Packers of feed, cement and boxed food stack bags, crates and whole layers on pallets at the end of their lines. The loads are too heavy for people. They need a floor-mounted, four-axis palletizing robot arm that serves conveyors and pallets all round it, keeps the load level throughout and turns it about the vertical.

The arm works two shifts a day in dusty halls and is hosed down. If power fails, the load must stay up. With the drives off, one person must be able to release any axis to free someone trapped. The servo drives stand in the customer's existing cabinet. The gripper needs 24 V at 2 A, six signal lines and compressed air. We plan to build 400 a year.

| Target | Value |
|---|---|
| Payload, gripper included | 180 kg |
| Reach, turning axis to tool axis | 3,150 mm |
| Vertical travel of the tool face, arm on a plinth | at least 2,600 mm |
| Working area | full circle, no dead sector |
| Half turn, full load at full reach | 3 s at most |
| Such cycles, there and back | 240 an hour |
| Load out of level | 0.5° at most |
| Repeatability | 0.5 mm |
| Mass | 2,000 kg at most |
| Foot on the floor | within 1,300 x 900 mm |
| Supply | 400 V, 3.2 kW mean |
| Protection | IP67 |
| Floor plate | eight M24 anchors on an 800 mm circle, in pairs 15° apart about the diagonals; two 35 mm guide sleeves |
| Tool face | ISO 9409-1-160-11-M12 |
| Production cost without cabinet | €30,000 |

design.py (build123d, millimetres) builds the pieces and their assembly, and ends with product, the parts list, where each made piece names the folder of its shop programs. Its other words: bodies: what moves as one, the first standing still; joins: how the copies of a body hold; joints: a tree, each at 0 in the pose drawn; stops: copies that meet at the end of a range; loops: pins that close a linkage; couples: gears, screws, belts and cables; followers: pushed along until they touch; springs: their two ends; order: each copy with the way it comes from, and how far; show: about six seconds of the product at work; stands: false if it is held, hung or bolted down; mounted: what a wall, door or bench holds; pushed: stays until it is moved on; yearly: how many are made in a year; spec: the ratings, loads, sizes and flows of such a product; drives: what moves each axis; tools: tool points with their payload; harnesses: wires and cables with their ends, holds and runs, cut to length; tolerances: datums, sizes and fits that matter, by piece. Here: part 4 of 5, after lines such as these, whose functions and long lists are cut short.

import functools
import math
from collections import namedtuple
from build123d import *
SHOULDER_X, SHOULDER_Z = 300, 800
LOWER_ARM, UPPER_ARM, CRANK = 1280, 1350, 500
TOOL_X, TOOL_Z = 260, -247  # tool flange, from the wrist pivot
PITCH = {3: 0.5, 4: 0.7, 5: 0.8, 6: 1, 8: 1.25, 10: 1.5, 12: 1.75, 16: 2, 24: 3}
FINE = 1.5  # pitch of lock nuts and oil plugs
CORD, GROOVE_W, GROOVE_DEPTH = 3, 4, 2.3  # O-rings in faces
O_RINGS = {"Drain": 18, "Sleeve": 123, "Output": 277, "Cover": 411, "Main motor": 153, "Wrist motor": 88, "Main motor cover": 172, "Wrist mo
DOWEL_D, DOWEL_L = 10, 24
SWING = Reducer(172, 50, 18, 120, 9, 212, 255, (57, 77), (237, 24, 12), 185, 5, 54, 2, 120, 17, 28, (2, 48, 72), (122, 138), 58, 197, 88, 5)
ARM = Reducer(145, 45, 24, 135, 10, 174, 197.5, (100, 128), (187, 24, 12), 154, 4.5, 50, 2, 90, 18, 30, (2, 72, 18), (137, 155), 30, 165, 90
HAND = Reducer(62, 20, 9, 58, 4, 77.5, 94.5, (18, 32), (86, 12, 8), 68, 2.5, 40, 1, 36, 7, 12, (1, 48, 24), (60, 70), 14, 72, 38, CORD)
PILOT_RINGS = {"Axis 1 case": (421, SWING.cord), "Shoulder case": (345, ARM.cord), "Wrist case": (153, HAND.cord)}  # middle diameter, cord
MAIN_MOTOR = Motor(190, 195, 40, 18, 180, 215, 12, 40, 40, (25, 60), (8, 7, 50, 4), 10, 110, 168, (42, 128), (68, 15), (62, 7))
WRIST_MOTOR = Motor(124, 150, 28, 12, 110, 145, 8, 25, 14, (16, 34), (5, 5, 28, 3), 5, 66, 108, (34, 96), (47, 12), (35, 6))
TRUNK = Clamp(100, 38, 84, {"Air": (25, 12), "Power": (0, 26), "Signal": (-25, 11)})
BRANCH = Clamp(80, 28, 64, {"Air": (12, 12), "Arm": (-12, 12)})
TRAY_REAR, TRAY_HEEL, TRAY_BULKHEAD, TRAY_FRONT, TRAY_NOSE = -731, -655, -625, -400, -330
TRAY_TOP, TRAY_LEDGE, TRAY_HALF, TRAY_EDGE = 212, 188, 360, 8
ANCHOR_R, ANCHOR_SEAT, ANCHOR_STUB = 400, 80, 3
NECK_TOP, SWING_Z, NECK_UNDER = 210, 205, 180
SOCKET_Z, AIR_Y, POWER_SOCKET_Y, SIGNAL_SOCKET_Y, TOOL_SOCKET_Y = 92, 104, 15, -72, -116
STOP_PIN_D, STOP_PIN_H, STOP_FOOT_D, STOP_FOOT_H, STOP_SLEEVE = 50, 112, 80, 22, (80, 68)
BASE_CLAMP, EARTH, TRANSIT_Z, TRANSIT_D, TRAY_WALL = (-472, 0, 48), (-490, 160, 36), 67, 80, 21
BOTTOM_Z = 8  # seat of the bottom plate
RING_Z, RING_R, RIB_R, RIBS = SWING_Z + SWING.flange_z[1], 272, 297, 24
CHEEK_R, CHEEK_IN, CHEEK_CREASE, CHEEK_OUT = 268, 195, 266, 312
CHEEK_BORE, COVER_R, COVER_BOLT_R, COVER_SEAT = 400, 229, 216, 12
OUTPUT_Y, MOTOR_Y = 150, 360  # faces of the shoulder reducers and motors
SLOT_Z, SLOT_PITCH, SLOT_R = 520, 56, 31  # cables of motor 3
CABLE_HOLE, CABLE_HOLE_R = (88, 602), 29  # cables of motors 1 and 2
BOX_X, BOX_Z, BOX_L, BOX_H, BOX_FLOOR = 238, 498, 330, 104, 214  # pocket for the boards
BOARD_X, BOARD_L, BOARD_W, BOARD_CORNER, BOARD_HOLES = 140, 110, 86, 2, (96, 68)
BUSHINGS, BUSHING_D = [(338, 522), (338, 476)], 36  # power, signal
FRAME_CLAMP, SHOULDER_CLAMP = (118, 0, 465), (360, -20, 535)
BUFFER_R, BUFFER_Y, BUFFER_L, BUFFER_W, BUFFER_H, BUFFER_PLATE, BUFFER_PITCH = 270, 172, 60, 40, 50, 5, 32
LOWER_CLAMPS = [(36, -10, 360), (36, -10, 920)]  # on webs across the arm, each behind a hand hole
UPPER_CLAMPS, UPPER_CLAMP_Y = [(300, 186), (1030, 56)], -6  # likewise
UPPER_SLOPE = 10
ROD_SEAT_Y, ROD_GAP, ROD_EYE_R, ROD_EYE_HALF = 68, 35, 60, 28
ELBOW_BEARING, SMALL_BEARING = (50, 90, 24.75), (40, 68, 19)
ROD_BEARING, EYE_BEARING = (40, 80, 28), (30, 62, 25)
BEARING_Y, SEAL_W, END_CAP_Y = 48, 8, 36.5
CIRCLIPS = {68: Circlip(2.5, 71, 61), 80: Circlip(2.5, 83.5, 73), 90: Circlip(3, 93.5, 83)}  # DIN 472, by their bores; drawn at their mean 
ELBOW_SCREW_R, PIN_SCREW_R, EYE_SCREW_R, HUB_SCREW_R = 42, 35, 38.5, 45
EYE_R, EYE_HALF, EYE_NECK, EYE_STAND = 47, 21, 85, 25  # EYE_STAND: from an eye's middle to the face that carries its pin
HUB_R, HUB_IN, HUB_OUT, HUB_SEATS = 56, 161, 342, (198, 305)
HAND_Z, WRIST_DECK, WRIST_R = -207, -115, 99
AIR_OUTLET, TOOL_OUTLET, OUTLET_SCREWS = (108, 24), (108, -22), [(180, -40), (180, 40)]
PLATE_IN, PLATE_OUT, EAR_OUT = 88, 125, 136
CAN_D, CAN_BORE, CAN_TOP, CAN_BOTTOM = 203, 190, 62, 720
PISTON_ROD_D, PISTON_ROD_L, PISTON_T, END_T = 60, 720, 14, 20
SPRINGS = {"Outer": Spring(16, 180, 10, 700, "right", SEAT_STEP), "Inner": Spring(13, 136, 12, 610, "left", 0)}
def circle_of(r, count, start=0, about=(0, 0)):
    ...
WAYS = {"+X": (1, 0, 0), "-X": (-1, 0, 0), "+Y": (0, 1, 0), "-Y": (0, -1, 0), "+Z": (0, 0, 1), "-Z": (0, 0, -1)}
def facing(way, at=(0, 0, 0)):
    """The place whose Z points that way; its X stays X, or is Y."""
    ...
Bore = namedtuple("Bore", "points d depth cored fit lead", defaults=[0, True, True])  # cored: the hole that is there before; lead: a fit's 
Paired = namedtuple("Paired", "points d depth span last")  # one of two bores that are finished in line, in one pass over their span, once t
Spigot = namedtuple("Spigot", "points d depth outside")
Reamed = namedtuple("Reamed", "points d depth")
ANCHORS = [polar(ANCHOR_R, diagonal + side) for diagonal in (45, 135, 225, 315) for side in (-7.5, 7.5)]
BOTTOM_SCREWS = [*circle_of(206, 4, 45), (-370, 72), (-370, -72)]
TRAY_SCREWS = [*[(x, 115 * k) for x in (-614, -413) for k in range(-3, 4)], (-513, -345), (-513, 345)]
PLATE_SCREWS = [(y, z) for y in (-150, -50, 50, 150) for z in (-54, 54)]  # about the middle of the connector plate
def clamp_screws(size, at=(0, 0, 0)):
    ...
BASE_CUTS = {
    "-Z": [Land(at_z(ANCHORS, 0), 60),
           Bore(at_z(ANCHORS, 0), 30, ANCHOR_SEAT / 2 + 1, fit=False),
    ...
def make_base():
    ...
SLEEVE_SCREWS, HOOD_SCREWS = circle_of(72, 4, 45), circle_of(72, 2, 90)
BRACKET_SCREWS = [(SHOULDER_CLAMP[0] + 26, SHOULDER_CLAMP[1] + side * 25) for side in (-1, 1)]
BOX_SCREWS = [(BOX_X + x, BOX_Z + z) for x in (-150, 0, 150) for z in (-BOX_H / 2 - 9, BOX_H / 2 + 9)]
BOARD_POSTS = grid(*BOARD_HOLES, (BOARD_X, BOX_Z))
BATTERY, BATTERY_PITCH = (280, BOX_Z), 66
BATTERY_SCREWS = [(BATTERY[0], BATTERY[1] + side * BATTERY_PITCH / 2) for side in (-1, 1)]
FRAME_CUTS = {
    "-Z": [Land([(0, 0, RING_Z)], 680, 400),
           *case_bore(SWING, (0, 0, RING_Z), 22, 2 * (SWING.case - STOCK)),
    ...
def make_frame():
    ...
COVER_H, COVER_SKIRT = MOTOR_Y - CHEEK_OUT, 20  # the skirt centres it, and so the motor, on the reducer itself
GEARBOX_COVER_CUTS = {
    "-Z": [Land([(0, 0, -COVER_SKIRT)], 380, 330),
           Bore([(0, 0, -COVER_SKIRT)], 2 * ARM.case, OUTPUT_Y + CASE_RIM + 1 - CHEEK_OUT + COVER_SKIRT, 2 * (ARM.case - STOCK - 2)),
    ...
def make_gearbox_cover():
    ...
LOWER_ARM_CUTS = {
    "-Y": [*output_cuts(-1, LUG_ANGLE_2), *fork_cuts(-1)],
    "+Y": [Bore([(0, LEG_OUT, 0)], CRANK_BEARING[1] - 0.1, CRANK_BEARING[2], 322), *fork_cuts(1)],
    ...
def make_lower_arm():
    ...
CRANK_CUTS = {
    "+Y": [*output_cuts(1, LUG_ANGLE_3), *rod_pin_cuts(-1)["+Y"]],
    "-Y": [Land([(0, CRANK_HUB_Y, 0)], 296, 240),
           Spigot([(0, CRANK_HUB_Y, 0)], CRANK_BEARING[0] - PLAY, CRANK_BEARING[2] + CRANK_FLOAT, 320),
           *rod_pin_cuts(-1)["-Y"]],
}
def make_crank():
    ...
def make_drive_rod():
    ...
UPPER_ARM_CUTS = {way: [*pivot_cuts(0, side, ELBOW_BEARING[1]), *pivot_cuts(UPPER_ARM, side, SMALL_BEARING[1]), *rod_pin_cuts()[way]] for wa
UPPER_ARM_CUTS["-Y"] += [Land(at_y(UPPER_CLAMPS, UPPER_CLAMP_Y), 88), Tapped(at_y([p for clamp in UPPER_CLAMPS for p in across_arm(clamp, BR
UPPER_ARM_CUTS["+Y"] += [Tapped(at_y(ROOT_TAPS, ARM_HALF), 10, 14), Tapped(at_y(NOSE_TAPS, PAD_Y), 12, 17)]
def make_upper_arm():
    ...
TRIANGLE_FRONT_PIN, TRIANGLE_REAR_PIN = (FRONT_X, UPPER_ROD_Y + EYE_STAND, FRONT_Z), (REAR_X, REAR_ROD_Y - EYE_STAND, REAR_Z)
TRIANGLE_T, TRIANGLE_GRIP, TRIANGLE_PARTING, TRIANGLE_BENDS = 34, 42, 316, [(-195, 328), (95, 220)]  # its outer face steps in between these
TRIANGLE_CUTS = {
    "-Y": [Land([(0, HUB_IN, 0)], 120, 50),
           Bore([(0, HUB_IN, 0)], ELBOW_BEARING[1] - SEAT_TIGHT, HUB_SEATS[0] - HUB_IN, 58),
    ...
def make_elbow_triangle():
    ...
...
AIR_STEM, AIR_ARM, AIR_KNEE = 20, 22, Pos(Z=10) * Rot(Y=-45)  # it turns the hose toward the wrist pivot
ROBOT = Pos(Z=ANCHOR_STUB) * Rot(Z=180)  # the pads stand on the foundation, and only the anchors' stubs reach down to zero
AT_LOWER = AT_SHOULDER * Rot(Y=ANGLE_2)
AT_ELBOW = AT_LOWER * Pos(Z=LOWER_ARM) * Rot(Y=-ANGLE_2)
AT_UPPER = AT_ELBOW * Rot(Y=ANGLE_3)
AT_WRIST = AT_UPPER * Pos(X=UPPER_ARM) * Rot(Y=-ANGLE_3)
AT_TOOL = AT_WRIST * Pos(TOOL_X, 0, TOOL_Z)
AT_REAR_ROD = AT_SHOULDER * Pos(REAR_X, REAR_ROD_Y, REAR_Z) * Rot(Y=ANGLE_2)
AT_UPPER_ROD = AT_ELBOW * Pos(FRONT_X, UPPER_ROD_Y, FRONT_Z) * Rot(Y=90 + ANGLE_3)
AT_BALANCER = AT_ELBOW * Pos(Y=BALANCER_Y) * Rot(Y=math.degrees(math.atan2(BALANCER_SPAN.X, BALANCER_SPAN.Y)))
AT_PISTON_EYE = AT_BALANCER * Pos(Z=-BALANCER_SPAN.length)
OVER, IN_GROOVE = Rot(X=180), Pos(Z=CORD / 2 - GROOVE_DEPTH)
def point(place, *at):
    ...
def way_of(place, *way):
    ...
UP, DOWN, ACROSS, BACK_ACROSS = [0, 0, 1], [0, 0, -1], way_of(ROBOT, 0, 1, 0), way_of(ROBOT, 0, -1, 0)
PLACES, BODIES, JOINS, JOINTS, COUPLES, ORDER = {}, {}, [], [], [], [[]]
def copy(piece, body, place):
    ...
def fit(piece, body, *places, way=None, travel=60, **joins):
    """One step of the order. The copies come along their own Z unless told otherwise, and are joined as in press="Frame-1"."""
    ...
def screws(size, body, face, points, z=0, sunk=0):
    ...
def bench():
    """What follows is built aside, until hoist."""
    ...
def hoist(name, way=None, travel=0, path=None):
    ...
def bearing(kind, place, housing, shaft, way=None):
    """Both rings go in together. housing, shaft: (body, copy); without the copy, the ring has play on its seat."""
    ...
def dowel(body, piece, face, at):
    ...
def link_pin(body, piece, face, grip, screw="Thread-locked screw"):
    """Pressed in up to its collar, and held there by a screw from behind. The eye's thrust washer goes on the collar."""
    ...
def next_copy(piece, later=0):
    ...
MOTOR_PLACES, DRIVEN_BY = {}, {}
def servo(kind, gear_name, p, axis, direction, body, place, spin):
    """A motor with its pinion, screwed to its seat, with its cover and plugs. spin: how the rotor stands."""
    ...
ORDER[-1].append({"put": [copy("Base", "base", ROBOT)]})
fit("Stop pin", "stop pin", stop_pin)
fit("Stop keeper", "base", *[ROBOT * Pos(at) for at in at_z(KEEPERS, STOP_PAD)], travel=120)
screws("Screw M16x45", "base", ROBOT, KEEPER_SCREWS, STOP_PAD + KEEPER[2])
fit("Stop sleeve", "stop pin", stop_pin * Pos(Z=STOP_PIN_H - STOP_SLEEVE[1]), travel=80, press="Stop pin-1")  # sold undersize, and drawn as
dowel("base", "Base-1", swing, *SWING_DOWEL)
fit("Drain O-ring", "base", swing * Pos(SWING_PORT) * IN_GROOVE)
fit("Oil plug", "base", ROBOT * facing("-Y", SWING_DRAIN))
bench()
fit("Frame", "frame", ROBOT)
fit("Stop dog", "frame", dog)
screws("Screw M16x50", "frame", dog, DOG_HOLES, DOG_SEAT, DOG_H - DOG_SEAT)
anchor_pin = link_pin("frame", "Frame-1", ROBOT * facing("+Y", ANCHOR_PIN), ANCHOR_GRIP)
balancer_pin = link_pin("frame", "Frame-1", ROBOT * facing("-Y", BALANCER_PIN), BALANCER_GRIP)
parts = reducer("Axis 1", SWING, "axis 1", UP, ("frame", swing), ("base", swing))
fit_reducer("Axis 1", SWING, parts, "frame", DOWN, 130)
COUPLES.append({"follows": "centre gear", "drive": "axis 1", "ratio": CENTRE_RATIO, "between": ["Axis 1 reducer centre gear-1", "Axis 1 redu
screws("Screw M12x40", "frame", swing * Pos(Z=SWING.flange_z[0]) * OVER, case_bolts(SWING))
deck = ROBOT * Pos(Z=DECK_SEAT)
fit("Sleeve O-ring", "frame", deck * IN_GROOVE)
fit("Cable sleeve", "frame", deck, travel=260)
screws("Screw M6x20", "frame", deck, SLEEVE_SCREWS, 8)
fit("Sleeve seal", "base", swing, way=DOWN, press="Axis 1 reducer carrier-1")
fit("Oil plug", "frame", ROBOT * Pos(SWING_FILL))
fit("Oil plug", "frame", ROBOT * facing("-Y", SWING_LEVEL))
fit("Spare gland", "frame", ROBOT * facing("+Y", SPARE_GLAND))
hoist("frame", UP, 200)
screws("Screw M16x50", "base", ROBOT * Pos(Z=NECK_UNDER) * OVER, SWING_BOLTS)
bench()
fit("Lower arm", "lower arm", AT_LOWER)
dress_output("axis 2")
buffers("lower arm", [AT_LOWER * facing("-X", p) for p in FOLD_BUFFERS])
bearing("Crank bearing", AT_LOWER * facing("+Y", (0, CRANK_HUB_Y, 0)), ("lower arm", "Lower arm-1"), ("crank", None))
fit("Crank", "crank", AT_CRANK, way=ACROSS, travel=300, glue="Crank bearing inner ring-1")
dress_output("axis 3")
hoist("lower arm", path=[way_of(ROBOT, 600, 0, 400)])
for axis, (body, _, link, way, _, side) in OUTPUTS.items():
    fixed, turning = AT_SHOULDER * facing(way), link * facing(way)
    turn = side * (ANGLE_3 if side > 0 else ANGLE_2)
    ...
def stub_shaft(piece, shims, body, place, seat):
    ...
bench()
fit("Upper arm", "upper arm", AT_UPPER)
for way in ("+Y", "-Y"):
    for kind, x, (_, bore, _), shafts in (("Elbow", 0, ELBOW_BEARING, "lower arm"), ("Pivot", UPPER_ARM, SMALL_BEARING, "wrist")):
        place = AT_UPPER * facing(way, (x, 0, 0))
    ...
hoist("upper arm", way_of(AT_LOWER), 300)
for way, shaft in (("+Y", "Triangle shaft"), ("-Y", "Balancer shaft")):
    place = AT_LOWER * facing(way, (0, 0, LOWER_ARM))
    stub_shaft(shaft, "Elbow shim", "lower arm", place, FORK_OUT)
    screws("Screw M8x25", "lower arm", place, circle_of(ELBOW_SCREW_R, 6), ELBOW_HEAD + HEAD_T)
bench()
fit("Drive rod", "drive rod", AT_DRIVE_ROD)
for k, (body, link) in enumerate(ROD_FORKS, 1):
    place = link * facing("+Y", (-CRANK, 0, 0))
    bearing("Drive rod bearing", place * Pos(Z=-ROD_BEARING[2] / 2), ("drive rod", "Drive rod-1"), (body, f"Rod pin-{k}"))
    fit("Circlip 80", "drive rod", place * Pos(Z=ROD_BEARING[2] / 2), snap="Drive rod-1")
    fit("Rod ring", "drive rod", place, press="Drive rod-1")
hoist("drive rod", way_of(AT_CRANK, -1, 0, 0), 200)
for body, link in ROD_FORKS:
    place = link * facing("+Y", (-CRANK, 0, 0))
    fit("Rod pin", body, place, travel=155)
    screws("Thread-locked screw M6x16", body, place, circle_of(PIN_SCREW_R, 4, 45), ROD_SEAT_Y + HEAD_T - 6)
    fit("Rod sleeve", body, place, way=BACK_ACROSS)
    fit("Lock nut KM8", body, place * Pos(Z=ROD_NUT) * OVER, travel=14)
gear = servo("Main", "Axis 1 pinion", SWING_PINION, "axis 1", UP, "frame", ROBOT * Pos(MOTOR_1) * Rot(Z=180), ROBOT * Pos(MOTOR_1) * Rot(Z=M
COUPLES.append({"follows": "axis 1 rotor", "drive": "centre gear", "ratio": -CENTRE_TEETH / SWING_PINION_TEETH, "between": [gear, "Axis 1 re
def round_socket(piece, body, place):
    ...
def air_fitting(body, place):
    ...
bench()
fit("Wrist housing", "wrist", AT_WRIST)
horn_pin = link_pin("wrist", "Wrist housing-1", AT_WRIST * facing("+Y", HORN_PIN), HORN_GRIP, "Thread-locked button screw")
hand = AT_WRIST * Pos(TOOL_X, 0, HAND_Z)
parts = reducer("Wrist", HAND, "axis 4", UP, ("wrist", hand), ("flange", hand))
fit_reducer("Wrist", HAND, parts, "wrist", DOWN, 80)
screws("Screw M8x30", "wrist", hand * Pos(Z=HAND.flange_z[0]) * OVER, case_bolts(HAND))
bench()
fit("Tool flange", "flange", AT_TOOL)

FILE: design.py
dowel("flange", "Tool flange-1", hand, *FLANGE_DOWEL)
hoist("tool flange", DOWN, 60)
screws("Screw M10x30", "flange", AT_TOOL * Pos(Z=FLANGE_SEAT) * OVER, FLANGE_BOLTS)
fit("Oil plug", "wrist", AT_WRIST * facing("+X", HAND_FILL))
fit("Oil plug", "flange", hand * OVER)  # the drain, reached through the middle of the flange
outlets = AT_WRIST * Pos(Z=WRIST_DECK)
air_outlet, tool_outlet = (outlets * Pos(at) * OVER for at in (AIR_OUTLET, TOOL_OUTLET))
bench()
fit("Outlet plate", "wrist", outlets)
round_socket("Tool outlet", "wrist", tool_outlet)
air_fitting("wrist", air_outlet)
air_elbow = outlets * Pos(*AIR_OUTLET, AIR_BACK)
fit("Air elbow", "wrist", air_elbow, press="Air fitting-1")  # the fitting's collet grips its stem
hoist("outlet plate", UP, 60)
screws("Thread-locked screw M6x16", "wrist", outlets, OUTLET_SCREWS, PLATE_T)
seat = AT_WRIST * Pos(TOOL_X, 0, WRIST_DECK)
gear = servo("Wrist", "Wrist pinion", HAND_PINION, "axis 4", UP, "wrist", seat * Rot(Z=90), seat)
COUPLES.append({"follows": "axis 4 rotor", "drive": "axis 4 crankshaft 1", "ratio": -1 / HAND.pins - HAND.gear[1] / HAND.gear[2], "between": [gear, parts[-3]], "planet": True})
hoist("wrist", way_of(AT_WRIST, 1, 0, 0), 200)
for way in ("+Y", "-Y"):
    stub_shaft("Wrist shaft", "Wrist shim", "wrist", AT_WRIST * facing(way), EAR_OUT)
    screws("Thread-locked screw M6x16", "wrist", AT_WRIST * facing(way), circle_of(PIN_SCREW_R, 4, 45), WRIST_HEAD + HEAD_T - 6)


# ---------------------------------------------------------------- 7. levelling links
def eye_place(link, z, neck, outward):
    """An eye at z on a rod, its neck along the rod (1 or -1), its cap toward +Y or -Y (1 or -1)."""
    return link * Plane((0, 0, z), x_dir=(0, 0, neck), z_dir=(0, outward, 0)).location


def eye_bearing(eye, body, place, pin):
    bearing("Eye bearing", place * Pos(Z=-EYE_BEARING[2] / 2), (body, eye), pin)

def close_eye(body, place, pin):
    fit("Lock nut KM6", pin[0], place * Pos(Z=EYE_BEARING[2] / 2), travel=14)
    fit("Eye cap", body, place * Pos(Z=EYE_HALF), travel=14)
    screws("Button screw M5x12", body, place, circle_of(EYE_SCREW_R, 3), EYE_HALF + CAP_T)


def levelling_rod(tube_name, body, link, ends):
    """A tube with an eye MAG-welded into each end, bored after welding. ends: (place, pin)."""
    bench()
    tube = fit(tube_name, body, link)
    eyes = [fit("Rod eye", body, place, way=way_of(place, -1, 0, 0), weld=tube) for place, _ in ends]
    for eye, (place, pin) in zip(eyes, ends):
        eye_bearing(eye, body, place, pin)
    hoist(body, way_of(ends[0][0]), 80)
    close_eye(body, *ends[0])


upper_ends = [(eye_place(AT_UPPER_ROD, 0, 1, -1), ("triangle", next_copy("Link pin"))), (eye_place(AT_UPPER_ROD, UPPER_ARM, -1, 1), ("wrist", horn_pin))]
rear_ends = [(eye_place(AT_REAR_ROD, 0, 1, 1), ("frame", anchor_pin)), (eye_place(AT_REAR_ROD, LOWER_ARM, -1, 1), ("triangle", next_copy("Link pin", 1)))]
bench()
hub = AT_ELBOW * facing("+Y")
fit("Elbow triangle", "triangle", AT_ELBOW)
link_pin("triangle", "Elbow triangle-1", AT_ELBOW * facing("-Y", TRIANGLE_FRONT_PIN), TRIANGLE_GRIP)
link_pin("triangle", "Elbow triangle-1", AT_ELBOW * facing("+Y", TRIANGLE_REAR_PIN), TRIANGLE_GRIP)
for kind, place in (("Elbow bearing", hub * Pos(Z=HUB_SEATS[0]) * OVER), ("Pivot bearing", hub * Pos(Z=HUB_SEATS[1]))):
    bearing(kind, place, ("triangle", "Elbow triangle-1"), ("lower arm", "Triangle shaft-1"))
fit("Elbow seal", "triangle", hub * Pos(Z=HUB_IN + 1), way=BACK_ACROSS, press="Elbow triangle-1")
levelling_rod("Upper rod tube", "upper rod", AT_UPPER_ROD, upper_ends)
hoist("triangle with the upper rod", ACROSS, 200)
close_eye("upper rod", *upper_ends[1])
fit("Lock nut KM8", "lower arm", hub * Pos(Z=HUB_NUT))
fit("Hub cap", "triangle", hub * Pos(Z=HUB_OUT))
screws("Button screw M5x12", "triangle", hub, circle_of(HUB_SCREW_R, 3), HUB_OUT + CAP_T)
levelling_rod("Rear rod tube", "rear rod", AT_REAR_ROD, rear_ends)
close_eye("rear rod", *rear_ends[1])

# ---------------------------------------------------------------- 8. balancer, closed under a press
top_eye, top_pin = eye_place(AT_BALANCER, 0, -1, -1), ("lower arm", "Balancer shaft-1")
low_eye, low_pin = eye_place(AT_PISTON_EYE, 0, 1, -1), ("frame", balancer_pin)
downward = way_of(AT_BALANCER, 0, 0, -1)
fit("Eye washer", "lower arm", top_eye * Pos(Z=-EYE_STAND))
bench()
fit("Balancer tube", "balancer", AT_BALANCER)
fit("Balancer foot", "balancer", AT_BALANCER, way=downward, weld="Balancer tube-1")  # MAG, all round
fit("Guide bush", "balancer", AT_BALANCER * Pos(Z=-CAN_BOTTOM), way=downward, press="Balancer foot-1")  # like the lip seals it is sold oversize, and drawn as pressed in
fit("Spring guide", "balancer", AT_BALANCER * Pos(Z=SPRING_FLOOR), travel=660)  # the inner spring stands on its flange
for which, spring in SPRINGS.items():
    fit(f"{which} spring", "balancer", AT_BALANCER * Pos(Z=SPRING_FLOOR - spring.sunk), travel=660)
bench()
fit("Piston rod", "piston", AT_PISTON_EYE * Pos(Z=EYE_NECK))
fit("Balancer piston", "piston", AT_BALANCER * Pos(Z=PISTON_Z))
screws("Thread-locked bolt M24x45", "piston", AT_BALANCER, [(0, 0)], PISTON_Z + PISTON_T)
fit("Guide ring", "piston", AT_BALANCER * Pos(Z=PISTON_Z + PISTON_GROOVE[1] + 0.1), snap="Balancer piston-1")
hoist("piston", way_of(AT_BALANCER), 850)
bench()
fit("Balancer head", "balancer", AT_BALANCER)  # screwed in with thread lock, as is the stud
eye_bearing(fit("Balancer eye", "balancer", top_eye, way=way_of(AT_BALANCER)), "balancer", top_eye, top_pin)
screws("Thread-locked bolt M24x45", "balancer", AT_BALANCER * Pos(Z=CAN_HEAD.outside.start) * OVER, [(0, 0)])
hoist("balancer head", way_of(AT_BALANCER), 80)
fit("Stud M24x60", "piston", AT_PISTON_EYE * Pos(Z=EYE_NECK + 30), way=downward)
eye_bearing(fit("Balancer eye", "piston", low_eye, way=downward), "piston", low_eye, low_pin)
hoist("balancer", BACK_ACROSS, 120)
close_eye("balancer", top_eye, top_pin)
close_eye("piston", low_eye, low_pin)
screws("Set screw M12x16", "balancer", AT_BALANCER, JACKING_HOLES, -CAN_TOP)

# ---------------------------------------------------------------- 9. boards and sockets
box_floor, box_rim = ROBOT * facing("-Y", (0, -BOX_FLOOR, 0)), ROBOT * facing("-Y", (0, -CHEEK_OUT, 0))
fit("Battery", "frame", box_floor * Pos(*BATTERY), travel=130)
screws("Screw M4x10", "frame", box_floor, BATTERY_SCREWS, 3)
level = 0
for post, board in ((POST_1, "Measurement board"), (POST_2, "Brake board")):
    fit(f"Standoff M4x{post}", "frame", *[box_floor * Pos(x, z, level) for x, z in BOARD_POSTS], travel=110)
    fit(board, "frame", box_floor * Pos(BOARD_X, BOX_Z, level + post))
    level += post + BOARD_T
screws("Screw M4x10", "frame", box_floor, BOARD_POSTS, level)
shoulder_seat = ROBOT * Plane(SHOULDER_CLAMP, x_dir=(0, 0, 1), z_dir=(-1, 0, 0)).location
fit("Cable bracket", "frame", shoulder_seat, way=way_of(ROBOT, 1, 0, 0.2), travel=120)
screws("Thread-locked screw M6x16", "frame", deck, BRACKET_SCREWS, BRACKET_T)
bulkhead = ROBOT * facing("-X", (TRAY_BULKHEAD, 0, SOCKET_Z))
fit("Connector gasket", "base", bulkhead, travel=120)
fit("Long spacer ring", "base", *[bulkhead * Pos(x, y) for x, y in PLATE_SCREWS], travel=20)
air_inlet, power_socket, signal_socket, tool_socket = (bulkhead * Pos(y, 0, 2 * SPACER_T + PLATE_T) for y in (AIR_Y, POWER_SOCKET_Y, SIGNAL_SOCKET_Y, TOOL_SOCKET_Y))
bench()
fit("Connector plate", "base", bulkhead * Pos(Z=2 * SPACER_T))
fit("Power socket", "base", power_socket)
screws("Button screw M5x12", "base", power_socket, POWER_SOCKET_SCREWS, 5)
round_socket("Signal socket", "base", signal_socket)
round_socket("Tool socket", "base", tool_socket)
air_fitting("base", air_inlet)
hoist("connector plate", way_of(bulkhead), 120)
screws("Screw M6x20", "base", bulkhead, PLATE_SCREWS, 2 * SPACER_T + PLATE_T)
LAID_AFTER = fit("Earth lock washer", "base", ROBOT * Pos(EARTH), travel=14)

# ---------------------------------------------------------------- 10. the harnesses are drawn in; then bushings and clamps go round them, and the covers on
HOLDS = {name: {} for name in ("Power", "Signal", "Arm", "Air")}


def bushing(name, piece, body, wall_of, seat, wall, lanes, travel):
    """It is slit; a potting bushing is filled with resin once it sits, which seals between the cables."""
    part = fit(piece, body, seat, travel=travel, press=wall_of)
    for harness, (x, _) in lanes.items():
        HOLDS[harness][name] = {"by": part, "after": part, "at": point(seat, x, 0, -wall / 2), "along": way_of(seat)}


def clamp(name, kind, body, seat, sunk=0):
    part, size = fit(f"{kind} clamp", body, seat, travel=80 + sunk), {"Trunk": TRUNK, "Branch": BRANCH}[kind]
    screws(f"Button screw M6x{size.height + 12}", body, seat, clamp_screws(size), size.height, sunk)
    for harness, (y, _) in size.lanes.items():
        HOLDS[harness][name] = {"by": part, "after": part, "at": point(seat, 0, y, size.height / 2), "along": way_of(seat, 1, 0, 0)}


earth_lug = ROBOT * Pos(EARTH) * Pos(Z=EARTH_WASHER_T)
earth_screw = fit("Earth screw M6x12", "base", earth_lug * Pos(Z=EARTH_LUG_T), travel=14)
bushing("tray wall", "Tray bushing", "base", "Base-1", ROBOT * facing("-X", (TRAY_FRONT - TRAY_WALL - 1.5, 0, TRANSIT_Z)), TRAY_WALL, TRUNK.lanes, TRAY_WALL + 2)
bushing("bush", "Cable bush", "frame", "Frame-1", ROBOT * facing("+Y", (CABLE_HOLE[0], -CHEEK_IN, CABLE_HOLE[1])) * Rot(Z=90), CHEEK_BUSH_L, CHEEK_BUSH, 40)
bushing("slot", "Slot bush", "frame", "Frame-1", ROBOT * facing("+Y", (SHOULDER_X, CHEEK_OUT - 2, SLOT_Z)), SLOT_WALL, SLOT_BUSH, 40)
for (kind, d), at in zip(BOX_BORES.items(), BUSHINGS):
    bushing("box wall", f"{kind} bushing", "frame", "Frame-1", box_floor * Pos(at), BOX_FLOOR - CHEEK_IN, {kind: (0, d)}, 130)
clamp("base", "Trunk", "base", ROBOT * Pos(BASE_CLAMP), 130)
clamp("frame", "Trunk", "frame", ROBOT * Pos(FRAME_CLAMP))
clamp("shoulder", "Branch", "frame", shoulder_seat)
for name, at in zip(("lower arm foot", "lower arm top"), LOWER_CLAMPS):
    clamp(name, "Branch", "lower arm", AT_LOWER * Plane(at, x_dir=(0, 0, 1), z_dir=(-1, 0, 0)).location, 60)
for name, (x, z) in zip(("upper arm root", "upper arm nose"), UPPER_CLAMPS):
    clamp(name, "Branch", "upper arm", AT_UPPER * facing("-Y", (x, UPPER_CLAMP_Y, z)) * Rot(Z=180 - UPPER_SLOPE))
fit("Cable hood", "frame", deck * Pos(Z=8), way=way_of(ROBOT, -1, 0, 0.1), travel=200)
screws("Screw M6x20", "frame", deck, HOOD_SCREWS, 8 + SHEET_T)
fit("Board gasket", "frame", box_rim, travel=80)
fit("Spacer ring", "frame", *[box_rim * Pos(x, z) for x, z in BOX_SCREWS], travel=20)
lid = box_rim * Pos(Z=SPACER_T + LID_T)
bench()
fit("Board cover", "frame", box_rim * Pos(Z=SPACER_T))
fit("Button cap", "frame", *[lid * Pos(at) for at in BUTTON_HOLES], snap="Board cover-1")
fit("Button guard", "frame", lid)
screws("Thread-locked screw M4x16", "frame", lid, GUARD_SCREWS, GUARD[2])
hoist("board cover", BACK_ACROSS, 80)
screws("Thread-locked screw M6x16", "frame", lid, BOX_SCREWS)
ledge = ROBOT * Pos(Z=TRAY_LEDGE)
fit("Tray gasket", "base", ledge)
fit("Spacer ring", "base", *[ledge * Pos(at) for at in TRAY_SCREWS])
fit("Tray cover", "base", ledge * Pos(Z=SPACER_T))
screws("Button screw M6x16", "base", ledge, TRAY_SCREWS, SPACER_T + LID_T, TRAY_TOP - TRAY_LEDGE)
underside = ROBOT * Pos(Z=BOTTOM_Z) * OVER
fit("Bottom plate", "base", underside)
screws("Button screw M6x12", "base", underside, BOTTOM_SCREWS, SHEET_T)
for pair in zip(ANCHORS[::2], ANCHORS[1::2]):  # on site
    ORDER[-1].append({"put": [copy("Floor anchor", "base", ROBOT * Pos(x, y, ANCHOR_SEAT)) for x, y in pair], "path": [[0, 0, 100], way_of(ROBOT, 150, math.copysign(300, pair[0][1]), 50)]})


# ================================================================ harnesses
# The controller stands in a cabinet of its own; everything ends at the connector plate in the base.
#   400 V, three phases from each of its four servo drives: 20 A (54 A peak) to motors 1 to 3 on 6 mm2, 5 A (14 A peak) to motor 4 on 1 mm2.
#   Each motor has one jacketed hybrid cable, which the gland of its plug grips and seals: phases, earth, and a screened pair each for brake and thermistor, under an overall screen.
#   The motors are wound for 1.4 N m/A, which gives 370 V at 130 degrees a second.
#   24 V, 3.1 A for the brakes: two relay contacts in series an axis, and the cabinet reads each line back.
#   The brake board lies in parallel on these lines. Its buttons are dead until the stop circuit closes ENABLE, with the drives off and the release key turned;
#   SENSE reads their supply back. Before each start the cabinet looks for a shorted switch: on SENSE, and on the brake lines during a pulse of 1 ms on ENABLE.
#   24 V, 0.2 A for the measurement board, with its RS-485 pair; it excites and reads each resolver through a screened cable, and a 3.6 V cell keeps the turn counts.
#   24 V, 2 A, six signal lines and compressed air for the gripper, to the outlet plate on the wrist.
#   The three 24 V supplies are fused in the cabinet, at 4 A, 1 A and 2 A.
#   At a stop the drives slow the axes and hold them until the springs have applied the brakes; then the cabinet's two drive contactors open (category 1).
# All are torsion cables. Through axis 1 they hang loose, so that each twists by itself; those of the arms plug in on the deck.
def plug_end(axis, side):
    housing, motor, place, plugs = MOTOR_PLACES[f"axis {axis}"]
    thread, _, length = POWER_PLUGS[motor] if side > 0 else SIGNAL_PLUG
    mouth = place * motor_socket(motor, side)
    threaded = {"fitted_in_place": True} if side > 0 and axis < 3 else {}  # the crimped contacts pass the cheek; the shell is screwed on outside
    return {"on": housing, "drawn": plugs[side], "by": f"M{thread} 8", "at": point(mouth, 0, 0, length), "out": way_of(mouth), "keyed": "length and label", **threaded}


def socket_end(socket, place, by, pins):
    return {"on": socket, "by": by, "at": point(place, 0, 0, -SOCKET_BACK), "out": way_of(place, 0, 0, -1), "pins": {str(k): point(place, x, y, -SOCKET_BACK) for k, (x, y) in enumerate(pins, 1)}}


def hose_end(fitting, place, length):
    return {"on": fitting, "by": "fitting", "at": point(place, 0, 0, length), "out": way_of(place)}


DECK_PLUGS = {"x4": ("M17 8", (230, -8, 472)), "xt": ("M12 8", (230, -42, 466)), "xr": ("M12 8", (250, -74, 460))}


def deck_end(name, mate, side):
    """One half of a plug pair on the deck; the arm's half lies ahead (1)."""
    by, at = DECK_PLUGS[name]
    return {name: {"by": by, "body": "frame", "mates": f"{mate}.{name}", "at": point(ROBOT, *at), "out": way_of(ROBOT, side, 0, 0), "keyed": "pins on one, sockets on the other"}}


def breakout(at, along):
    return {"at": point(ROBOT, *at), "along": way_of(ROBOT, *along)}


def led(*points, link=ROBOT):
    return [point(link, *p) for p in points]


def through_axis_1(harness, length):
    y = TRUNK.lanes[harness][0]
    return [["base", 60, "tray wall"], ["tray wall", length, *led((-220, y, 55), (-60, y, 45), (0, y, 130), (0, y, 400), (35, y, 472)), "frame"]]


def through_arms(harness, shoulder, elbow, **over_elbow):
    """Across shoulder and elbow, each between its two bearings."""
    y = BRANCH.lanes[harness][0]
    return [["shoulder", shoulder, *led((10, y - 15, 0), (20, y - 10, 220), link=AT_LOWER), "lower arm foot"],
            ["lower arm foot", 570, "lower arm top"],
            {"via": ["lower arm top", elbow, *led((15, y - 4, 1130), link=AT_LOWER), *led((20, y, 40), (110, y - 8, 165 - y), link=AT_UPPER), "upper arm root"], **over_elbow},
            ["upper arm root", 755, "upper arm nose"]]


def resolver_cable(axis, start, end, pins):
    nets = zip(("EXC", "RETURN", f"SIN{axis}", "VMID", f"COS{axis}", "VMID", "GND"), ("brown", "white", "green", "yellow", "grey", "pink", "screen"), pins)
    return {"kind": "6x0.14 screened robot cable", "d": 5, "from": start, "to": end, "cores": [[net, str(k), str(pin), colour, 0.03] for k, (net, colour, pin) in enumerate(nets, 1)]}


AXES = range(1, 5)
# The standard servo pin-outs, in the order U, V, W, earth, brake, its return, and the thermistor's two
M40_PINS, M23_PINS = ("U", "V", "W", "PE", "+", "-", "1", "2"), ("1", "4", "3", "2", "A", "B", "C", "D")
CORE_COLOURS = ("brown", "blue", "white", "green", "yellow", "grey", "pink", "red")
# Contacts of the power socket. A brake line's two cores, to its motor and to the board, share a twin crimp.
MOTOR_CONTACTS = {axis: range(8 * axis - 7, 8 * axis + 1) for axis in AXES}
BOARD_CONTACTS, EARTH_CONTACT = (33, 34, 35, 36, *[MOTOR_CONTACTS[axis][4] for axis in reversed(AXES)]), 37
BRAKE_AMPS = {1: 0.86, 2: 0.86, 3: 0.86, 4: 0.5}


def motor_cable(axis, start, end, start_pins):
    """Its screens are clamped in the shells of socket and plugs, which are earthed."""
    size, d, amps, pins = (6, 11.4, 20, M40_PINS) if axis < 4 else (1, 6.5, 5, M23_PINS)
    nets = (f"U{axis}", f"V{axis}", f"W{axis}", "PE", f"BRK{axis}", "GND", f"PTC{axis}A", f"PTC{axis}B")
    colours = ("brown", "black", "grey", "green-yellow", *[f"{colour} 0.5 mm2" for colour in ("violet", "blue", "white", "pink")])
    loads = (amps, amps, amps, 0, BRAKE_AMPS[axis], BRAKE_AMPS[axis], 0.01, 0.01)
    return {"kind": f"4x{size}+4x0.5 PTFE screened robot cable 600 V", "d": d, "from": start, "to": end,
            "cores": [[net, str(first), last, colour, load] for net, first, last, colour, load in zip(nets, start_pins, pins, colours, loads)]}


def tool_cable(start, end):
    """Its screen is clamped likewise."""
    lines = zip(("TOOL24V", "TOOL0V", *[f"IO{k}" for k in range(1, 7)]), CORE_COLOURS, (2, 2, *[0.3] * 6))
    return {"kind": "8x0.34 PTFE screened robot cable", "d": 6.1, "from": start, "to": end, "cores": [[net, str(k), str(k), colour, amps] for k, (net, colour, amps) in enumerate(lines, 1)]}


# The power socket's cores end in crimp contacts, given as ferrules, and its earth contacts are bridged to its housing
POWER_HARNESS = {
    "name": "Power", "after": LAID_AFTER,
    "ends": {"xp": socket_end("Power socket-1", power_socket, "ferrule", [(8 * (k // 5 - 3.5), 10 * (k % 5 - 2)) for k in range(EARTH_CONTACT)]),
             "earth": {"on": earth_screw, "by": "ring M6", "at": point(earth_lug), "out": way_of(ROBOT, -1, 0, 0), "row": UP},
             "board": {"board": "Brake board-1", "ref": "J1"}, **{f"m{k}": plug_end(k, 1) for k in (1, 2, 3)}, **deck_end("x4", "Arm", -1)},
    "holds": HOLDS["Power"],
    "runs": [["xp", 147, "base"], ["xp", 215, "earth"], *through_axis_1("Power", 1010), ["frame", 64, "x4"],
             ["frame", 435, *led((240, 40, 500), (310, 160, 516)), "slot", 300, *led((318, 430, 520), (318, 515, 575)), "m3"],
             ["frame", 440, *led((205, -25, 505), (190, -85, 545), (110, -125, 582)), "bush"],
             ["bush", 470, *led((88, -325, 593), (45, -420, 595), (-40, -450, 600), (-125, -425, 606)), "m1"],
             ["bush", 495, *led((88, -325, 593), (120, -430, 560), (205, -510, 535), (268, -531, 575)), "m2"],
             ["frame", 355, *led((200, -10, 500), (310, -100, 522)), "box wall", 210, *led((320, -275, 520), (265, -298, 500)), "board"]],
    "wires": [["PE", f"xp.{EARTH_CONTACT}", "earth.1", "6 mm2 green-yellow flex 600 V"]],
    "cables": [*[motor_cable(k, "xp", f"m{k}" if k < 4 else "x4", MOTOR_CONTACTS[k]) for k in AXES],
               {"kind": "8x0.5 robot cable", "d": 7.6, "from": "xp", "to": "board",
                "cores": [[net, str(contact), str(pin), colour, amps]
                          for pin, (net, contact, colour, amps) in enumerate(zip(BRAKE_NETS, BOARD_CONTACTS, CORE_COLOURS, (3.1, 0.1, 0.01, 0.01, *reversed(BRAKE_AMPS.values()))), 1)]}],
}
SIGNAL_HARNESS = {
    "name": "Signal", "after": LAID_AFTER,
    "ends": {"xs": socket_end("Signal socket-1", signal_socket, "solder", circle_of(5, 5)), "tool": socket_end("Tool socket-1", tool_socket, "solder", circle_of(6, 8)),
             "bus": {"board": "Measurement board-1", "ref": "J1"}, "resolvers": {"board": "Measurement board-1", "ref": "J2"},
             **{f"m{k}": plug_end(k, -1) for k in (1, 2, 3)}, **deck_end("xt", "Arm", -1), **deck_end("xr", "Arm", -1)},
    "holds": {**HOLDS["Signal"], "cheek": breakout((CABLE_HOLE[0], -325, CABLE_HOLE[1] + 14), (0, -1, 0)), "deck": breakout((290, -140, 470), (-1, 0, 0)), "box": breakout((275, -270, 484), (-1, 0, 0))},
    "runs": [["xs", 160, "base"], ["tool", 185, "base"], *through_axis_1("Signal", 930), ["frame", 78, "xt"],
             ["frame", 250, *led((165, -60, 482), (200, -130, 478)), "deck"], ["deck", 210, *led((200, -142, 458), (168, -108, 456)), "xr"],
             ["deck", 535, *led((225, -115, 490), (215, -40, 525), (215, 70, 525), (275, 200, 515)), "slot", 325, *led((282, 430, 522), (282, 515, 590)), "m3"],
             ["deck", 355, *led((200, -128, 500), (115, -105, 560), (85, -150, 608)), "bush", 117, "cheek"],
             ["cheek", 280, *led((55, -372, 620), (-15, -382, 622), (-85, -368, 620)), "m1"],
             ["cheek", 415, *led((140, -405, 600), (245, -470, 555), (312, -524, 595)), "m2"],
             ["deck", 90, "box wall"], ["box wall", 110, *led((322, -255, 479)), "box"], ["box", 90, "bus"], ["box", 80, "resolvers"]],
    "cables": [{"kind": "4x0.25 screened twisted-pair robot cable", "d": 5.3, "from": "xs", "to": "bus",
                "cores": [["+24V", "1", "1", "brown", 0.2], ["GND", "2", "2", "white", 0.2], ["RS485_A", "3", "3", "green", 0.02], ["RS485_B", "4", "4", "yellow", 0.02], ["GND", "5", "6", "screen", 0]]},
               tool_cable("tool", "xt"), *[resolver_cable(k, f"m{k}" if k < 4 else "xr", "resolvers", [*range(6 * k - 5, 6 * k + 1), 24 + k]) for k in AXES]],
}
ARM_HARNESS = {
    "name": "Arm", "after": LAID_AFTER,
    "ends": {**deck_end("x4", "Power", 1), **deck_end("xt", "Signal", 1), **deck_end("xr", "Signal", 1), "m4": plug_end(4, 1), "r4": plug_end(4, -1),
             "tool": {"on": "Outlet plate-1", "drawn": "Tool outlet-1", "by": "M23 9", "at": point(tool_outlet, 0, 0, -SOCKET_BACK), "out": UP}},
    "holds": HOLDS["Arm"],
    "runs": [["x4", 110, "shoulder"], ["xt", 120, "shoulder"], ["xr", 120, "shoulder"], *through_arms("Arm", 770, 778, cover="braid"),
             ["upper arm nose", 490, *led((0, 5, 0), link=AT_WRIST), "m4"], ["upper arm nose", 478, *led((0, -12, 15), link=AT_WRIST), "r4"], ["upper arm nose", 514, *led((20, -24, 0), link=AT_WRIST), "tool"]],
    "cables": [motor_cable(4, "x4", "m4", M23_PINS), resolver_cable(4, "r4", "xr", range(1, 8)), tool_cable("xt", "tool")],
}
AIR_HOSE = {
    "name": "Air", "after": LAID_AFTER, "holds": HOLDS["Air"],
    "ends": {"inlet": hose_end("Air fitting-2", air_inlet * OVER, AIR_BACK), "outlet": hose_end("Air elbow-1", air_elbow * AIR_KNEE, AIR_ARM)},
    "runs": [["inlet", 175, "base"], *through_axis_1("Air", 1085), ["frame", 290, *led((270, 14, 456)), "shoulder"], *through_arms("Air", 785, 770), ["upper arm nose", 439, *led((0, 22, -5), link=AT_WRIST), "outlet"]],
    "cables": [{"kind": "PU hose 12x8", "d": 12, "from": "inlet", "to": "outlet"}],
}
BATTERY_LEAD = {
    "name": "Battery lead", "after": "Measurement board-1",
    "ends": {"cell": {"on": "Battery-1", "by": "lead", "at": point(box_floor, BATTERY[0] - 14, BATTERY[1] + 8, 15), "out": way_of(box_floor, -1, 0, 0), "row": UP}, "board": {"board": "Measurement board-1", "ref": "J3"}},
    "runs": [{"via": ["cell", 85, "board"], "cover": "twisted"}],
    "wires": [["VBAT", "cell.1", "board.1", "AWG24 red", 0.02], ["GND", "cell.2", "board.2", "AWG24 black", 0.02]],
}
HARNESSES = [POWER_HARNESS, SIGNAL_HARNESS, ARM_HARNESS, AIR_HOSE, BATTERY_LEAD]


# ================================================================ list of pieces
WHITE = "#e9e9ec paint"
IRON, ALLOY, GEAR_STEEL = "ductile iron", "alloy steel 42CrMo4", "case-hardening steel 16MnCr5"
MADE = [
    (IRON, WHITE, ["Base", "Frame", "Lower arm", "Crank", "Drive rod", "Upper arm", "Elbow triangle"]),
    ("aluminium A356", WHITE, ["Wrist housing", "Gearbox cover", "Main motor cover", "Wrist motor cover"]),  # the foundry delivers the wrist housing heat-treated to T6
    ("cast steel", WHITE, ["Rod eye", "Balancer eye"]),
    ("structural steel S355", WHITE, ["Rear rod tube", "Upper rod tube", "Balancer tube", "Balancer foot", "Balancer head"]),
    ("structural steel S355", "blackened steel", ["Balancer piston"]),
    ("structural steel S355", "zinc steel", ["Stop keeper", "Stop pin"]),
    (ALLOY, WHITE, ["Stop dog", "Triangle shaft", "Balancer shaft", "Wrist shaft", "Rod pin"]),
    (ALLOY, "zinc steel", ["Link pin", "Rod sleeve"]),
    ("steel C45", "blackened steel", ["Tool flange"]),
    ("hardened shaft steel", "chrome", ["Piston rod"]),
    (GEAR_STEEL, "ground steel", ["Axis 1 pinion", "Shoulder pinion", "Wrist pinion"]),
    ("spring steel", "blackened steel", [f"{which} spring" for which in SPRINGS]),
    ("acetal (POM)", "black plastic", ["Spring guide"]),
    ("aluminium 6061-T6", WHITE, ["Eye cap", "Hub cap", "Button guard"]),
    ("aluminium 6061-T6", "aluminium", ["Cable sleeve"]),
    ("steel DC01", "#2e3138 paint", ["Tray cover"]),
    ("steel DC01", WHITE, ["Board cover", "Cable hood", "Outlet plate"]),
    ("steel DC01", "zinc steel", ["Bottom plate", "Connector plate"]),
    ("mild steel S235", WHITE, ["Cable bracket"]),
    ("steel DC01", "ground steel", ["Elbow shim", "Wrist shim"]),
    ("foam", "black rubber", ["Board gasket", "Tray gasket", "Connector gasket"]),
    ("FR4", "green plastic", ["Measurement board", "Brake board"]),
    ("acetal (POM)", "white plastic", ["Eye washer", "Rod ring"]),
]
PIECES = {name: {"folder": name.lower().replace(" ", "_"), "material": material, "finish": finish} for material, finish, names in MADE for name in names}


def thread(male, d, pitch, place, z0, z1):
    return {"male": male, "d": d, "pitch": pitch, "from": point(place, 0, 0, z0), "to": point(place, 0, 0, z1)}


def buy(name, what, material, finish, grams, **more):
    PIECES[name] = {"bought": what, "material": material, "finish": finish, "grams": grams, **more}


PIECES["Balancer tube"]["threads"] = [thread(False, CAN_THREAD, CAN_PITCH, Pos(), CAN_ENDS[1], CAN_ENDS[1] - 20)]
PIECES["Balancer head"]["threads"] = [thread(True, CAN_THREAD, CAN_PITCH, Pos(), HEAD_RELIEF[1], -CAN_TOP - END_T)]
RACE_STEEL = "bearing steel 100Cr6"
for kind, unit, what, grams in (
        ("Axis 1", SWING, "hollow cycloidal reducer, ratio 37, 3920 N m rated, 9800 N m peak, main bearings 24500 N m tilting", (41000, 47000, 1750, 10300, 4500, 300)),
        ("Shoulder", ARM, "through-bolted cycloidal reducer, ratio 201, 4900 N m rated, 12250 N m peak, main bearings 15000 N m tilting", (20500, 41500, 3600, 9200, 2500, 170)),
        ("Wrist", HAND, "cycloidal reducer, ratio 81, 600 N m rated, 1500 N m peak, main bearings 2000 N m tilting", (2350, 3400, 240, 720, 280, 15))):
    for part, material, finish, mass in zip(("case", "carrier", "crankshaft", "disc", "main bearing", "seal"), (ALLOY, ALLOY, GEAR_STEEL, RACE_STEEL, RACE_STEEL, "rubber NBR"),
                                            (WHITE, "blackened steel", "ground steel", "ground steel", "ground steel", "black rubber"), grams):
        buy(f"{kind} reducer {part}", what, material, finish, mass)
    PIECES[f"{kind} reducer carrier"]["threads"] = [thread(False, taps.d, taps.pitch or PITCH[taps.d], Pos(p), 0, taps.depth) for taps in OUTPUT_TAPS[unit] for p in taps.points]
buy("Axis 1 reducer centre gear", PIECES["Axis 1 reducer case"]["bought"], GEAR_STEEL, "ground steel", 14000)
for kind, motor, what, grams in (
        ("Main", MAIN_MOTOR, "AC servo motor 400 V 5.9 kW, 28 N m rated, 75 N m peak, 4500 rpm, 1.4 N m/A, IP67, with FKM shaft seal for an oil bath, resolver, thermistor, 8 mm hexagon socket in the shaft's rear end and 24 V spring brake 40 N m", (5500, 9000, 7600, 3000, 190, 200, 22)),
        ("Wrist", WRIST_MOTOR, "AC servo motor 400 V 1.5 kW, 7 N m rated, 20 N m peak, 4500 rpm, 1.4 N m/A, IP67, with FKM shaft seal for an oil bath, resolver, thermistor, 8 mm hexagon socket in the shaft's rear end and 24 V spring brake 9 N m", (1900, 2900, 2000, 900, 80, 200, 6))):
    for part, material, finish, mass in zip(("housing", "stator", "rotor", "brake", "bearing", "resolver"), ("aluminium 6063-T6", "electrical steel M270-35A", "steel C45", "steel C45", RACE_STEEL, "electrical steel M270-35A"),
                                            (WHITE, "copper", "ground steel", "blackened steel", "ground steel", "zinc steel"), grams):
        buy(f"{kind} motor {part}", what, material, finish, mass)
    buy(f"{kind} motor seal", what, "rubber FKM", "black rubber", grams[-1])
    floor = motor.socket[1] - motor.stub
    PIECES[f"{kind} motor rotor"]["threads"] = [thread(False, motor.centre_screw, PITCH[motor.centre_screw], Pos(), floor, floor + 18)]
    PIECES[f"{kind} motor housing"]["threads"] = [*[thread(False, 5, PITCH[5], Pos(x, y), motor.length, motor.length - 14) for x, y in cover_screws(motor)],
                                                  *[thread(True, plug[0], 1, motor_socket(motor, side), -SOCKET_H, 0) for side, plug in ((1, POWER_PLUGS[motor]), (-1, SIGNAL_PLUG))]]

for kind, what, grams in (("Elbow bearing", "taper roller bearing 32210, 50 x 90 x 24.75", (201, 409)), ("Pivot bearing", "taper roller bearing 32008, 40 x 68 x 19", (89, 181)),
                          ("Drive rod bearing", "sealed spherical roller bearing BS2-2208-2RS, 40 x 80 x 28", (240, 330)), ("Eye bearing", "sealed spherical roller bearing BS2-2206-2RS, 30 x 62 x 25", (140, 200)),
                          ("Crank bearing", "sealed ball bearing 61856 with clearance C4, 280 x 350 x 33", (2400, 3900)), ("Centre gear bearing", "ball bearing 61826, 130 x 165 x 18", (330, 600))):
    for part, mass in zip(("outer", "inner"), grams):
        buy(f"{kind} {part} ring", what, RACE_STEEL, "ground steel", mass)
for name, size, grams in (("Elbow seal", "60 x 90 x 8", 45), ("Pivot seal", "50 x 68 x 8", 28), ("Sleeve seal", "110 x 130 x 12", 85)):
    buy(name, f"rotary shaft seal {size}, type A, nbr", "rubber NBR", "black rubber", grams)
for name, size, grams in (("Elbow end cap", ELBOW_BEARING[1], 50), ("Pivot end cap", SMALL_BEARING[1], 30)):
    buy(name, f"sealing end cap {size} x {SEAL_W}, steel covered with nbr", "rubber NBR", "black rubber", grams)
PIECES |= {f"{name} O-ring": {"bought": f"ORING {middle - CORD}x{CORD}"} for name, middle in O_RINGS.items()}
PIECES |= {f"{name} O-ring": {"bought": f"ORING {middle - cord}x{cord}"} for name, (middle, cord) in PILOT_RINGS.items()}
PAINTED_OVER = ("M5x12", "M5x30", "M6x16", "M8x20", "M8x25", "M8x30", "M8x35", "M10x30", "M12x16", "M12x35", "M12x40", "M12x160")
HIGH_TENSILE = ("M5x60", "M10x110", "M16x45", "M16x50")
for name in PLACES:
    kind, _, size = name.rpartition(" ")
    if standard := {"Screw": "ISO4762", "Thread-locked screw": "ISO4762", "Earth screw": "ISO7380", "Button screw": "ISO7380", "Thread-locked button screw": "ISO7380",
                    "Thread-locked bolt": "ISO4017", "Set screw": "ISO4026", "Stud": "ROD"}.get(kind):
        PIECES[name] = {"bought": f"{standard} {size}" + (" 12.9" if size in HIGH_TENSILE else ""), "finish": WHITE if size in PAINTED_OVER else "blackened steel" if size in HIGH_TENSILE else "zinc steel"}
buy("Floor anchor", "anchor bolt M24 8.8, with nut and washer", "bolt steel 23MnB4", "blackened steel", 750)
PIECES["Dowel"] = {"bought": f"ISO2338 {DOWEL_D}x{DOWEL_L}"}
buy("Earth lock washer", "serrated lock washer DIN 6798 A 6.4", "spring steel", "zinc steel", 0.4)
buy("Spacer ring", f"spacer ring 6.4 x {SPACER_D} x {SPACER_T}", "stainless steel 304", "stainless steel", 0.5)
buy("Long spacer ring", f"spacer ring 6.4 x {SPACER_D} x {2 * SPACER_T}", "stainless steel 304", "stainless steel", 1)
buy("Lock nut KM6", "self-locking slotted nut KM6, M30x1.5", "steel C45", "blackened steel", 43, threads=[thread(False, 30, FINE, Pos(), 0, 7)])
buy("Lock nut KM8", "self-locking slotted nut KM8, M40x1.5", "steel C45", "zinc steel", 85, threads=[thread(False, 40, FINE, Pos(), 0, 9)])
for (bore, clip), grams in zip(CIRCLIPS.items(), (19, 22, 37)):
    buy(f"Circlip {bore}", f"bore circlip DIN 472 {bore} x {clip.thick}", "spring steel", "blackened steel", grams, flexible=True)
for kind, motor, grams in (("Main", MAIN_MOTOR, 21), ("Wrist", WRIST_MOTOR, 5)):
    buy(f"{kind} pinion key", "parallel key DIN 6885 A {} x {} x {}".format(*motor.key), "steel C45", "ground steel", grams)
buy("Oil plug", "screw plug DIN908 M16x1.5 with captive NBR seal", "mild steel S235", "zinc steel", 22, threads=[thread(True, 16, FINE, Pos(), 0, -12)])
buy("Buffer", f"polyurethane block buffer {BUFFER_L} x {BUFFER_W} x {BUFFER_H}, 90 Shore A, on a steel plate with two holes", "TPU", "light grey rubber", 210)
buy("Stop sleeve", f"polyurethane tube buffer {STOP_PIN_D} x {STOP_SLEEVE[0]} x {STOP_SLEEVE[1]}, 90 Shore A", "TPU", "black rubber", 250)
buy("Guide bush", "wrapped composite bush 60 x 65 x 40", "phosphor bronze", "bronze", 150)
buy("Guide ring", "split piston guide ring 190 x 182 x 7.8, PTFE", "PTFE", "dark grey plastic", 40)
for kind, motor, amps, grams in (("Main", MAIN_MOTOR, 70, 260), ("Wrist", WRIST_MOTOR, 28, 90)):
    size = POWER_PLUGS[motor][0]
    buy(f"{kind} power plug", f"M{size} power plug, 8 pins, 630 V {amps} A", "zinc", "nickel", grams, threads=[thread(False, size, 1, Pos(), -8, 0)])
buy("Resolver plug", "M12 screened plug, 8 pins", "zinc", "nickel", 25, threads=[thread(False, SIGNAL_PLUG[0], 1, Pos(), -8, 0)])
buy("Power socket", "modular heavy-duty bulkhead connector size 32 B with flange gasket, 690 V: 12 crimp contacts 70 A, 20 of 10 A, 5 for earth, and a screen frame", "aluminium A380", "grey paint", 520)
buy("Signal socket", "M23 flange socket with gasket, 12 pins", "zinc", "nickel", 70)
buy("Tool socket", "M23 flange socket with gasket, 9 pins", "zinc", "nickel", 70)
buy("Tool outlet", "M23 flange socket with gasket and cable gland, 9 pins", "zinc", "nickel", 85)
for name, male, grams, ends in (("Air fitting", True, 90, (0, -AIR_BACK)), ("Air fitting nut", False, 12, (0, 6))):
    buy(name, "push-in bulkhead fitting for 12 mm hose, G3/8 outside, with seal and nut M22x1", "brass C360", "nickel", grams, threads=[thread(male, 22, 1, Pos(), *ends)])
buy("Air elbow", "plug-in elbow 45 degrees for 12 mm hose", "PBT-GF30", "black plastic", 15)
for name, lanes, grams in (("Trunk clamp", TRUNK.lanes, 90), ("Branch clamp", BRANCH.lanes, 60)):
    buy(name, f"split cable clamp for {', '.join(str(d) for _, d in lanes.values())} mm, with steel sleeves", "PA6", "black plastic", grams)
for name, hole, grams in (("Tray bushing", TRANSIT_D, 100), ("Power bushing", BUSHING_D, 25), ("Signal bushing", BUSHING_D, 25), ("Cable bush", 2 * CABLE_HOLE_R, 100)):
    buy(name, f"split potting bushing for a {hole} mm hole, with its resin", "rubber NBR", "black rubber", grams)
buy("Slot bush", f"split oval grommet for a {SLOT_PITCH + 2 * SLOT_R} x {2 * SLOT_R} mm slot", "rubber NBR", "black rubber", 140)
buy("Spare gland", "cable gland M16x1.5 with blanking pin", "PA6", "black plastic", 8, threads=[thread(True, 16, FINE, Pos(), 0, -8)])
buy("Button cap", "sealing button cap for a 14 mm hole", "silicone", "black rubber", 2)
buy("Battery", "lithium back-up cell 3.6 V 8.5 Ah, size C, in a holder, with leads", "ABS", "blue plastic", 70)
for post in (POST_1, POST_2):
    buy(f"Standoff M4x{post}", f"male-female hexagon standoff M4 x {post} + 8, brass", "brass C360", "brass", round(0.35 * post),
        threads=[thread(True, 4, PITCH[4], Pos(), 0, -8), thread(False, 4, PITCH[4], Pos(), post, post - 10)])


IN_LINE = 0.02  # of two bores that one pass finishes


def drawing(cuts, position, *datums):
    """Fitted bores are H7 where they are reamed or fine-bored, and H8 where they are milled; spigots are h8."""
    features = [{"at": list(Vector(p) - Vector(WAYS[way]) * cut.depth / 2), "d": cut.d, "size": "h8" if isinstance(cut, Spigot) else "H7" if cut.d <= 100 else "H8", "position": position, "ra": 1.6,
                 **({"coaxiality": IN_LINE} if isinstance(cut, Paired) else {})}
                for way, side in cuts.items() for cut in side if isinstance(cut, (Reamed, Spigot, Paired)) or isinstance(cut, Bore) and cut.fit for p in cut.points]
    return {"general": "ISO 2768-mK", "datums": [list(p) for p in datums], "features": features}


TOLERANCES = {
    "Base": drawing(BASE_CUTS, 0.1, (100, 0, SWING_Z), (SWING.hub, 0, SWING_Z + 2)),
    "Frame": drawing(FRAME_CUTS, 0.15, (0, SWING.bolts[0], RING_Z), (SWING.case, 0, RING_Z + 10)),
    "Lower arm": drawing(LOWER_ARM_CUTS, 0.18, (0, -OUTPUT_Y, 40), (ARM.hub, -OUTPUT_Y - 3, 0)),
    "Crank": drawing(CRANK_CUTS, 0.1, (0, OUTPUT_Y, 40), (ARM.hub, OUTPUT_Y + 3, 0)),
    "Gearbox cover": drawing(GEARBOX_COVER_CUTS, 0.05, (COVER_BOLT_R, 0, 0), (ARM.case, 0, 4 - COVER_SKIRT)),
    "Upper arm": drawing(UPPER_ARM_CUTS, 0.18, (PIN_SCREW_R - CRANK, ROD_SEAT_Y, 0), (ELBOW_BEARING[1] / 2, BEARING_Y + 10, 0)),
    "Elbow triangle": drawing(TRIANGLE_CUTS, 0.1, (0, HUB_OUT, HUB_SCREW_R), (SMALL_BEARING[1] / 2, HUB_OUT - 10, 0)),
    "Wrist housing": drawing(WRIST_HOUSING_CUTS, 0.08, (TOOL_X, HAND.bolts[0], HAND_SEAT), (TOOL_X, HAND.case, HAND_SEAT + 10))
    | {"note": "A356-T6 to ASTM B26, heat-treated before machining: yield strength 165 MPa at least"},
    "Rod eye": drawing(EYE_CUTS, ROD_CENTRES, (0, EYE_SCREW_R, -EYE_HALF))
    | {"note": f"bored after welding: centres {LOWER_ARM} (rear rod) and {UPPER_ARM} (upper rod) +-{ROD_CENTRES}, bores parallel within {IN_LINE}"},
}


def copies(piece, shape):
    return [place * shape for place in PLACES[piece]]


if __name__ == "__main__":
    assembly = Compound(children=[
        *copies("Base", make_base()),  # Base
        *copies("Frame", make_frame()),  # Frame
        *copies("Lower arm", make_lower_arm()),  # Lower arm
        *copies("Crank", make_crank()),  # Crank
        *copies("Drive rod", make_drive_rod()),  # Drive rod
        *copies("Upper arm", make_upper_arm()),  # Upper arm
        *copies("Elbow triangle", make_elbow_triangle()),  # Elbow triangle
        *copies("Wrist housing", make_wrist_housing()),  # Wrist housing
        *copies("Gearbox cover", make_gearbox_cover()),  # Gearbox cover
        *copies("Main motor cover", make_main_motor_cover()),  # Main motor cover
        *copies("Wrist motor cover", make_wrist_motor_cover()),  # Wrist motor cover
        *copies("Rod eye", make_rod_eye()),  # Rod eye
        *copies("Balancer eye", make_balancer_eye()),  # Balancer eye
        *copies("Rear rod tube", make_rear_rod_tube()),  # Rear rod tube
        *copies("Upper rod tube", make_upper_rod_tube()),  # Upper rod tube
        *copies("Balancer tube", make_balancer_tube()),  # Balancer tube
        *copies("Balancer foot", make_balancer_foot()),  # Balancer foot
        *copies("Balancer head", make_balancer_head()),  # Balancer head
        *copies("Balancer piston", make_balancer_piston()),  # Balancer piston
        *copies("Stop keeper", make_stop_keeper()),  # Stop keeper
        *copies("Stop dog", make_stop_dog()),  # Stop dog
        *copies("Triangle shaft", make_triangle_shaft()),  # Triangle shaft
        *copies("Balancer shaft", make_balancer_shaft()),  # Balancer shaft
        *copies("Wrist shaft", make_wrist_shaft()),  # Wrist shaft
        *copies("Rod pin", make_rod_pin()),  # Rod pin
        *copies("Link pin", make_link_pin()),  # Link pin
        *copies("Rod sleeve", make_rod_sleeve()),  # Rod sleeve
        *copies("Rod ring", make_rod_ring()),  # Rod ring
        *copies("Eye washer", make_eye_washer()),  # Eye washer
        *copies("Stop pin", make_stop_pin()),  # Stop pin
        *copies("Tool flange", make_tool_flange()),  # Tool flange
        *copies("Piston rod", make_piston_rod()),  # Piston rod
        *copies("Axis 1 pinion", make_axis_1_pinion()),  # Axis 1 pinion
        *copies("Shoulder pinion", make_shoulder_pinion()),  # Shoulder pinion
        *copies("Wrist pinion", make_wrist_pinion()),  # Wrist pinion
        *copies("Outer spring", make_outer_spring()),  # Outer spring
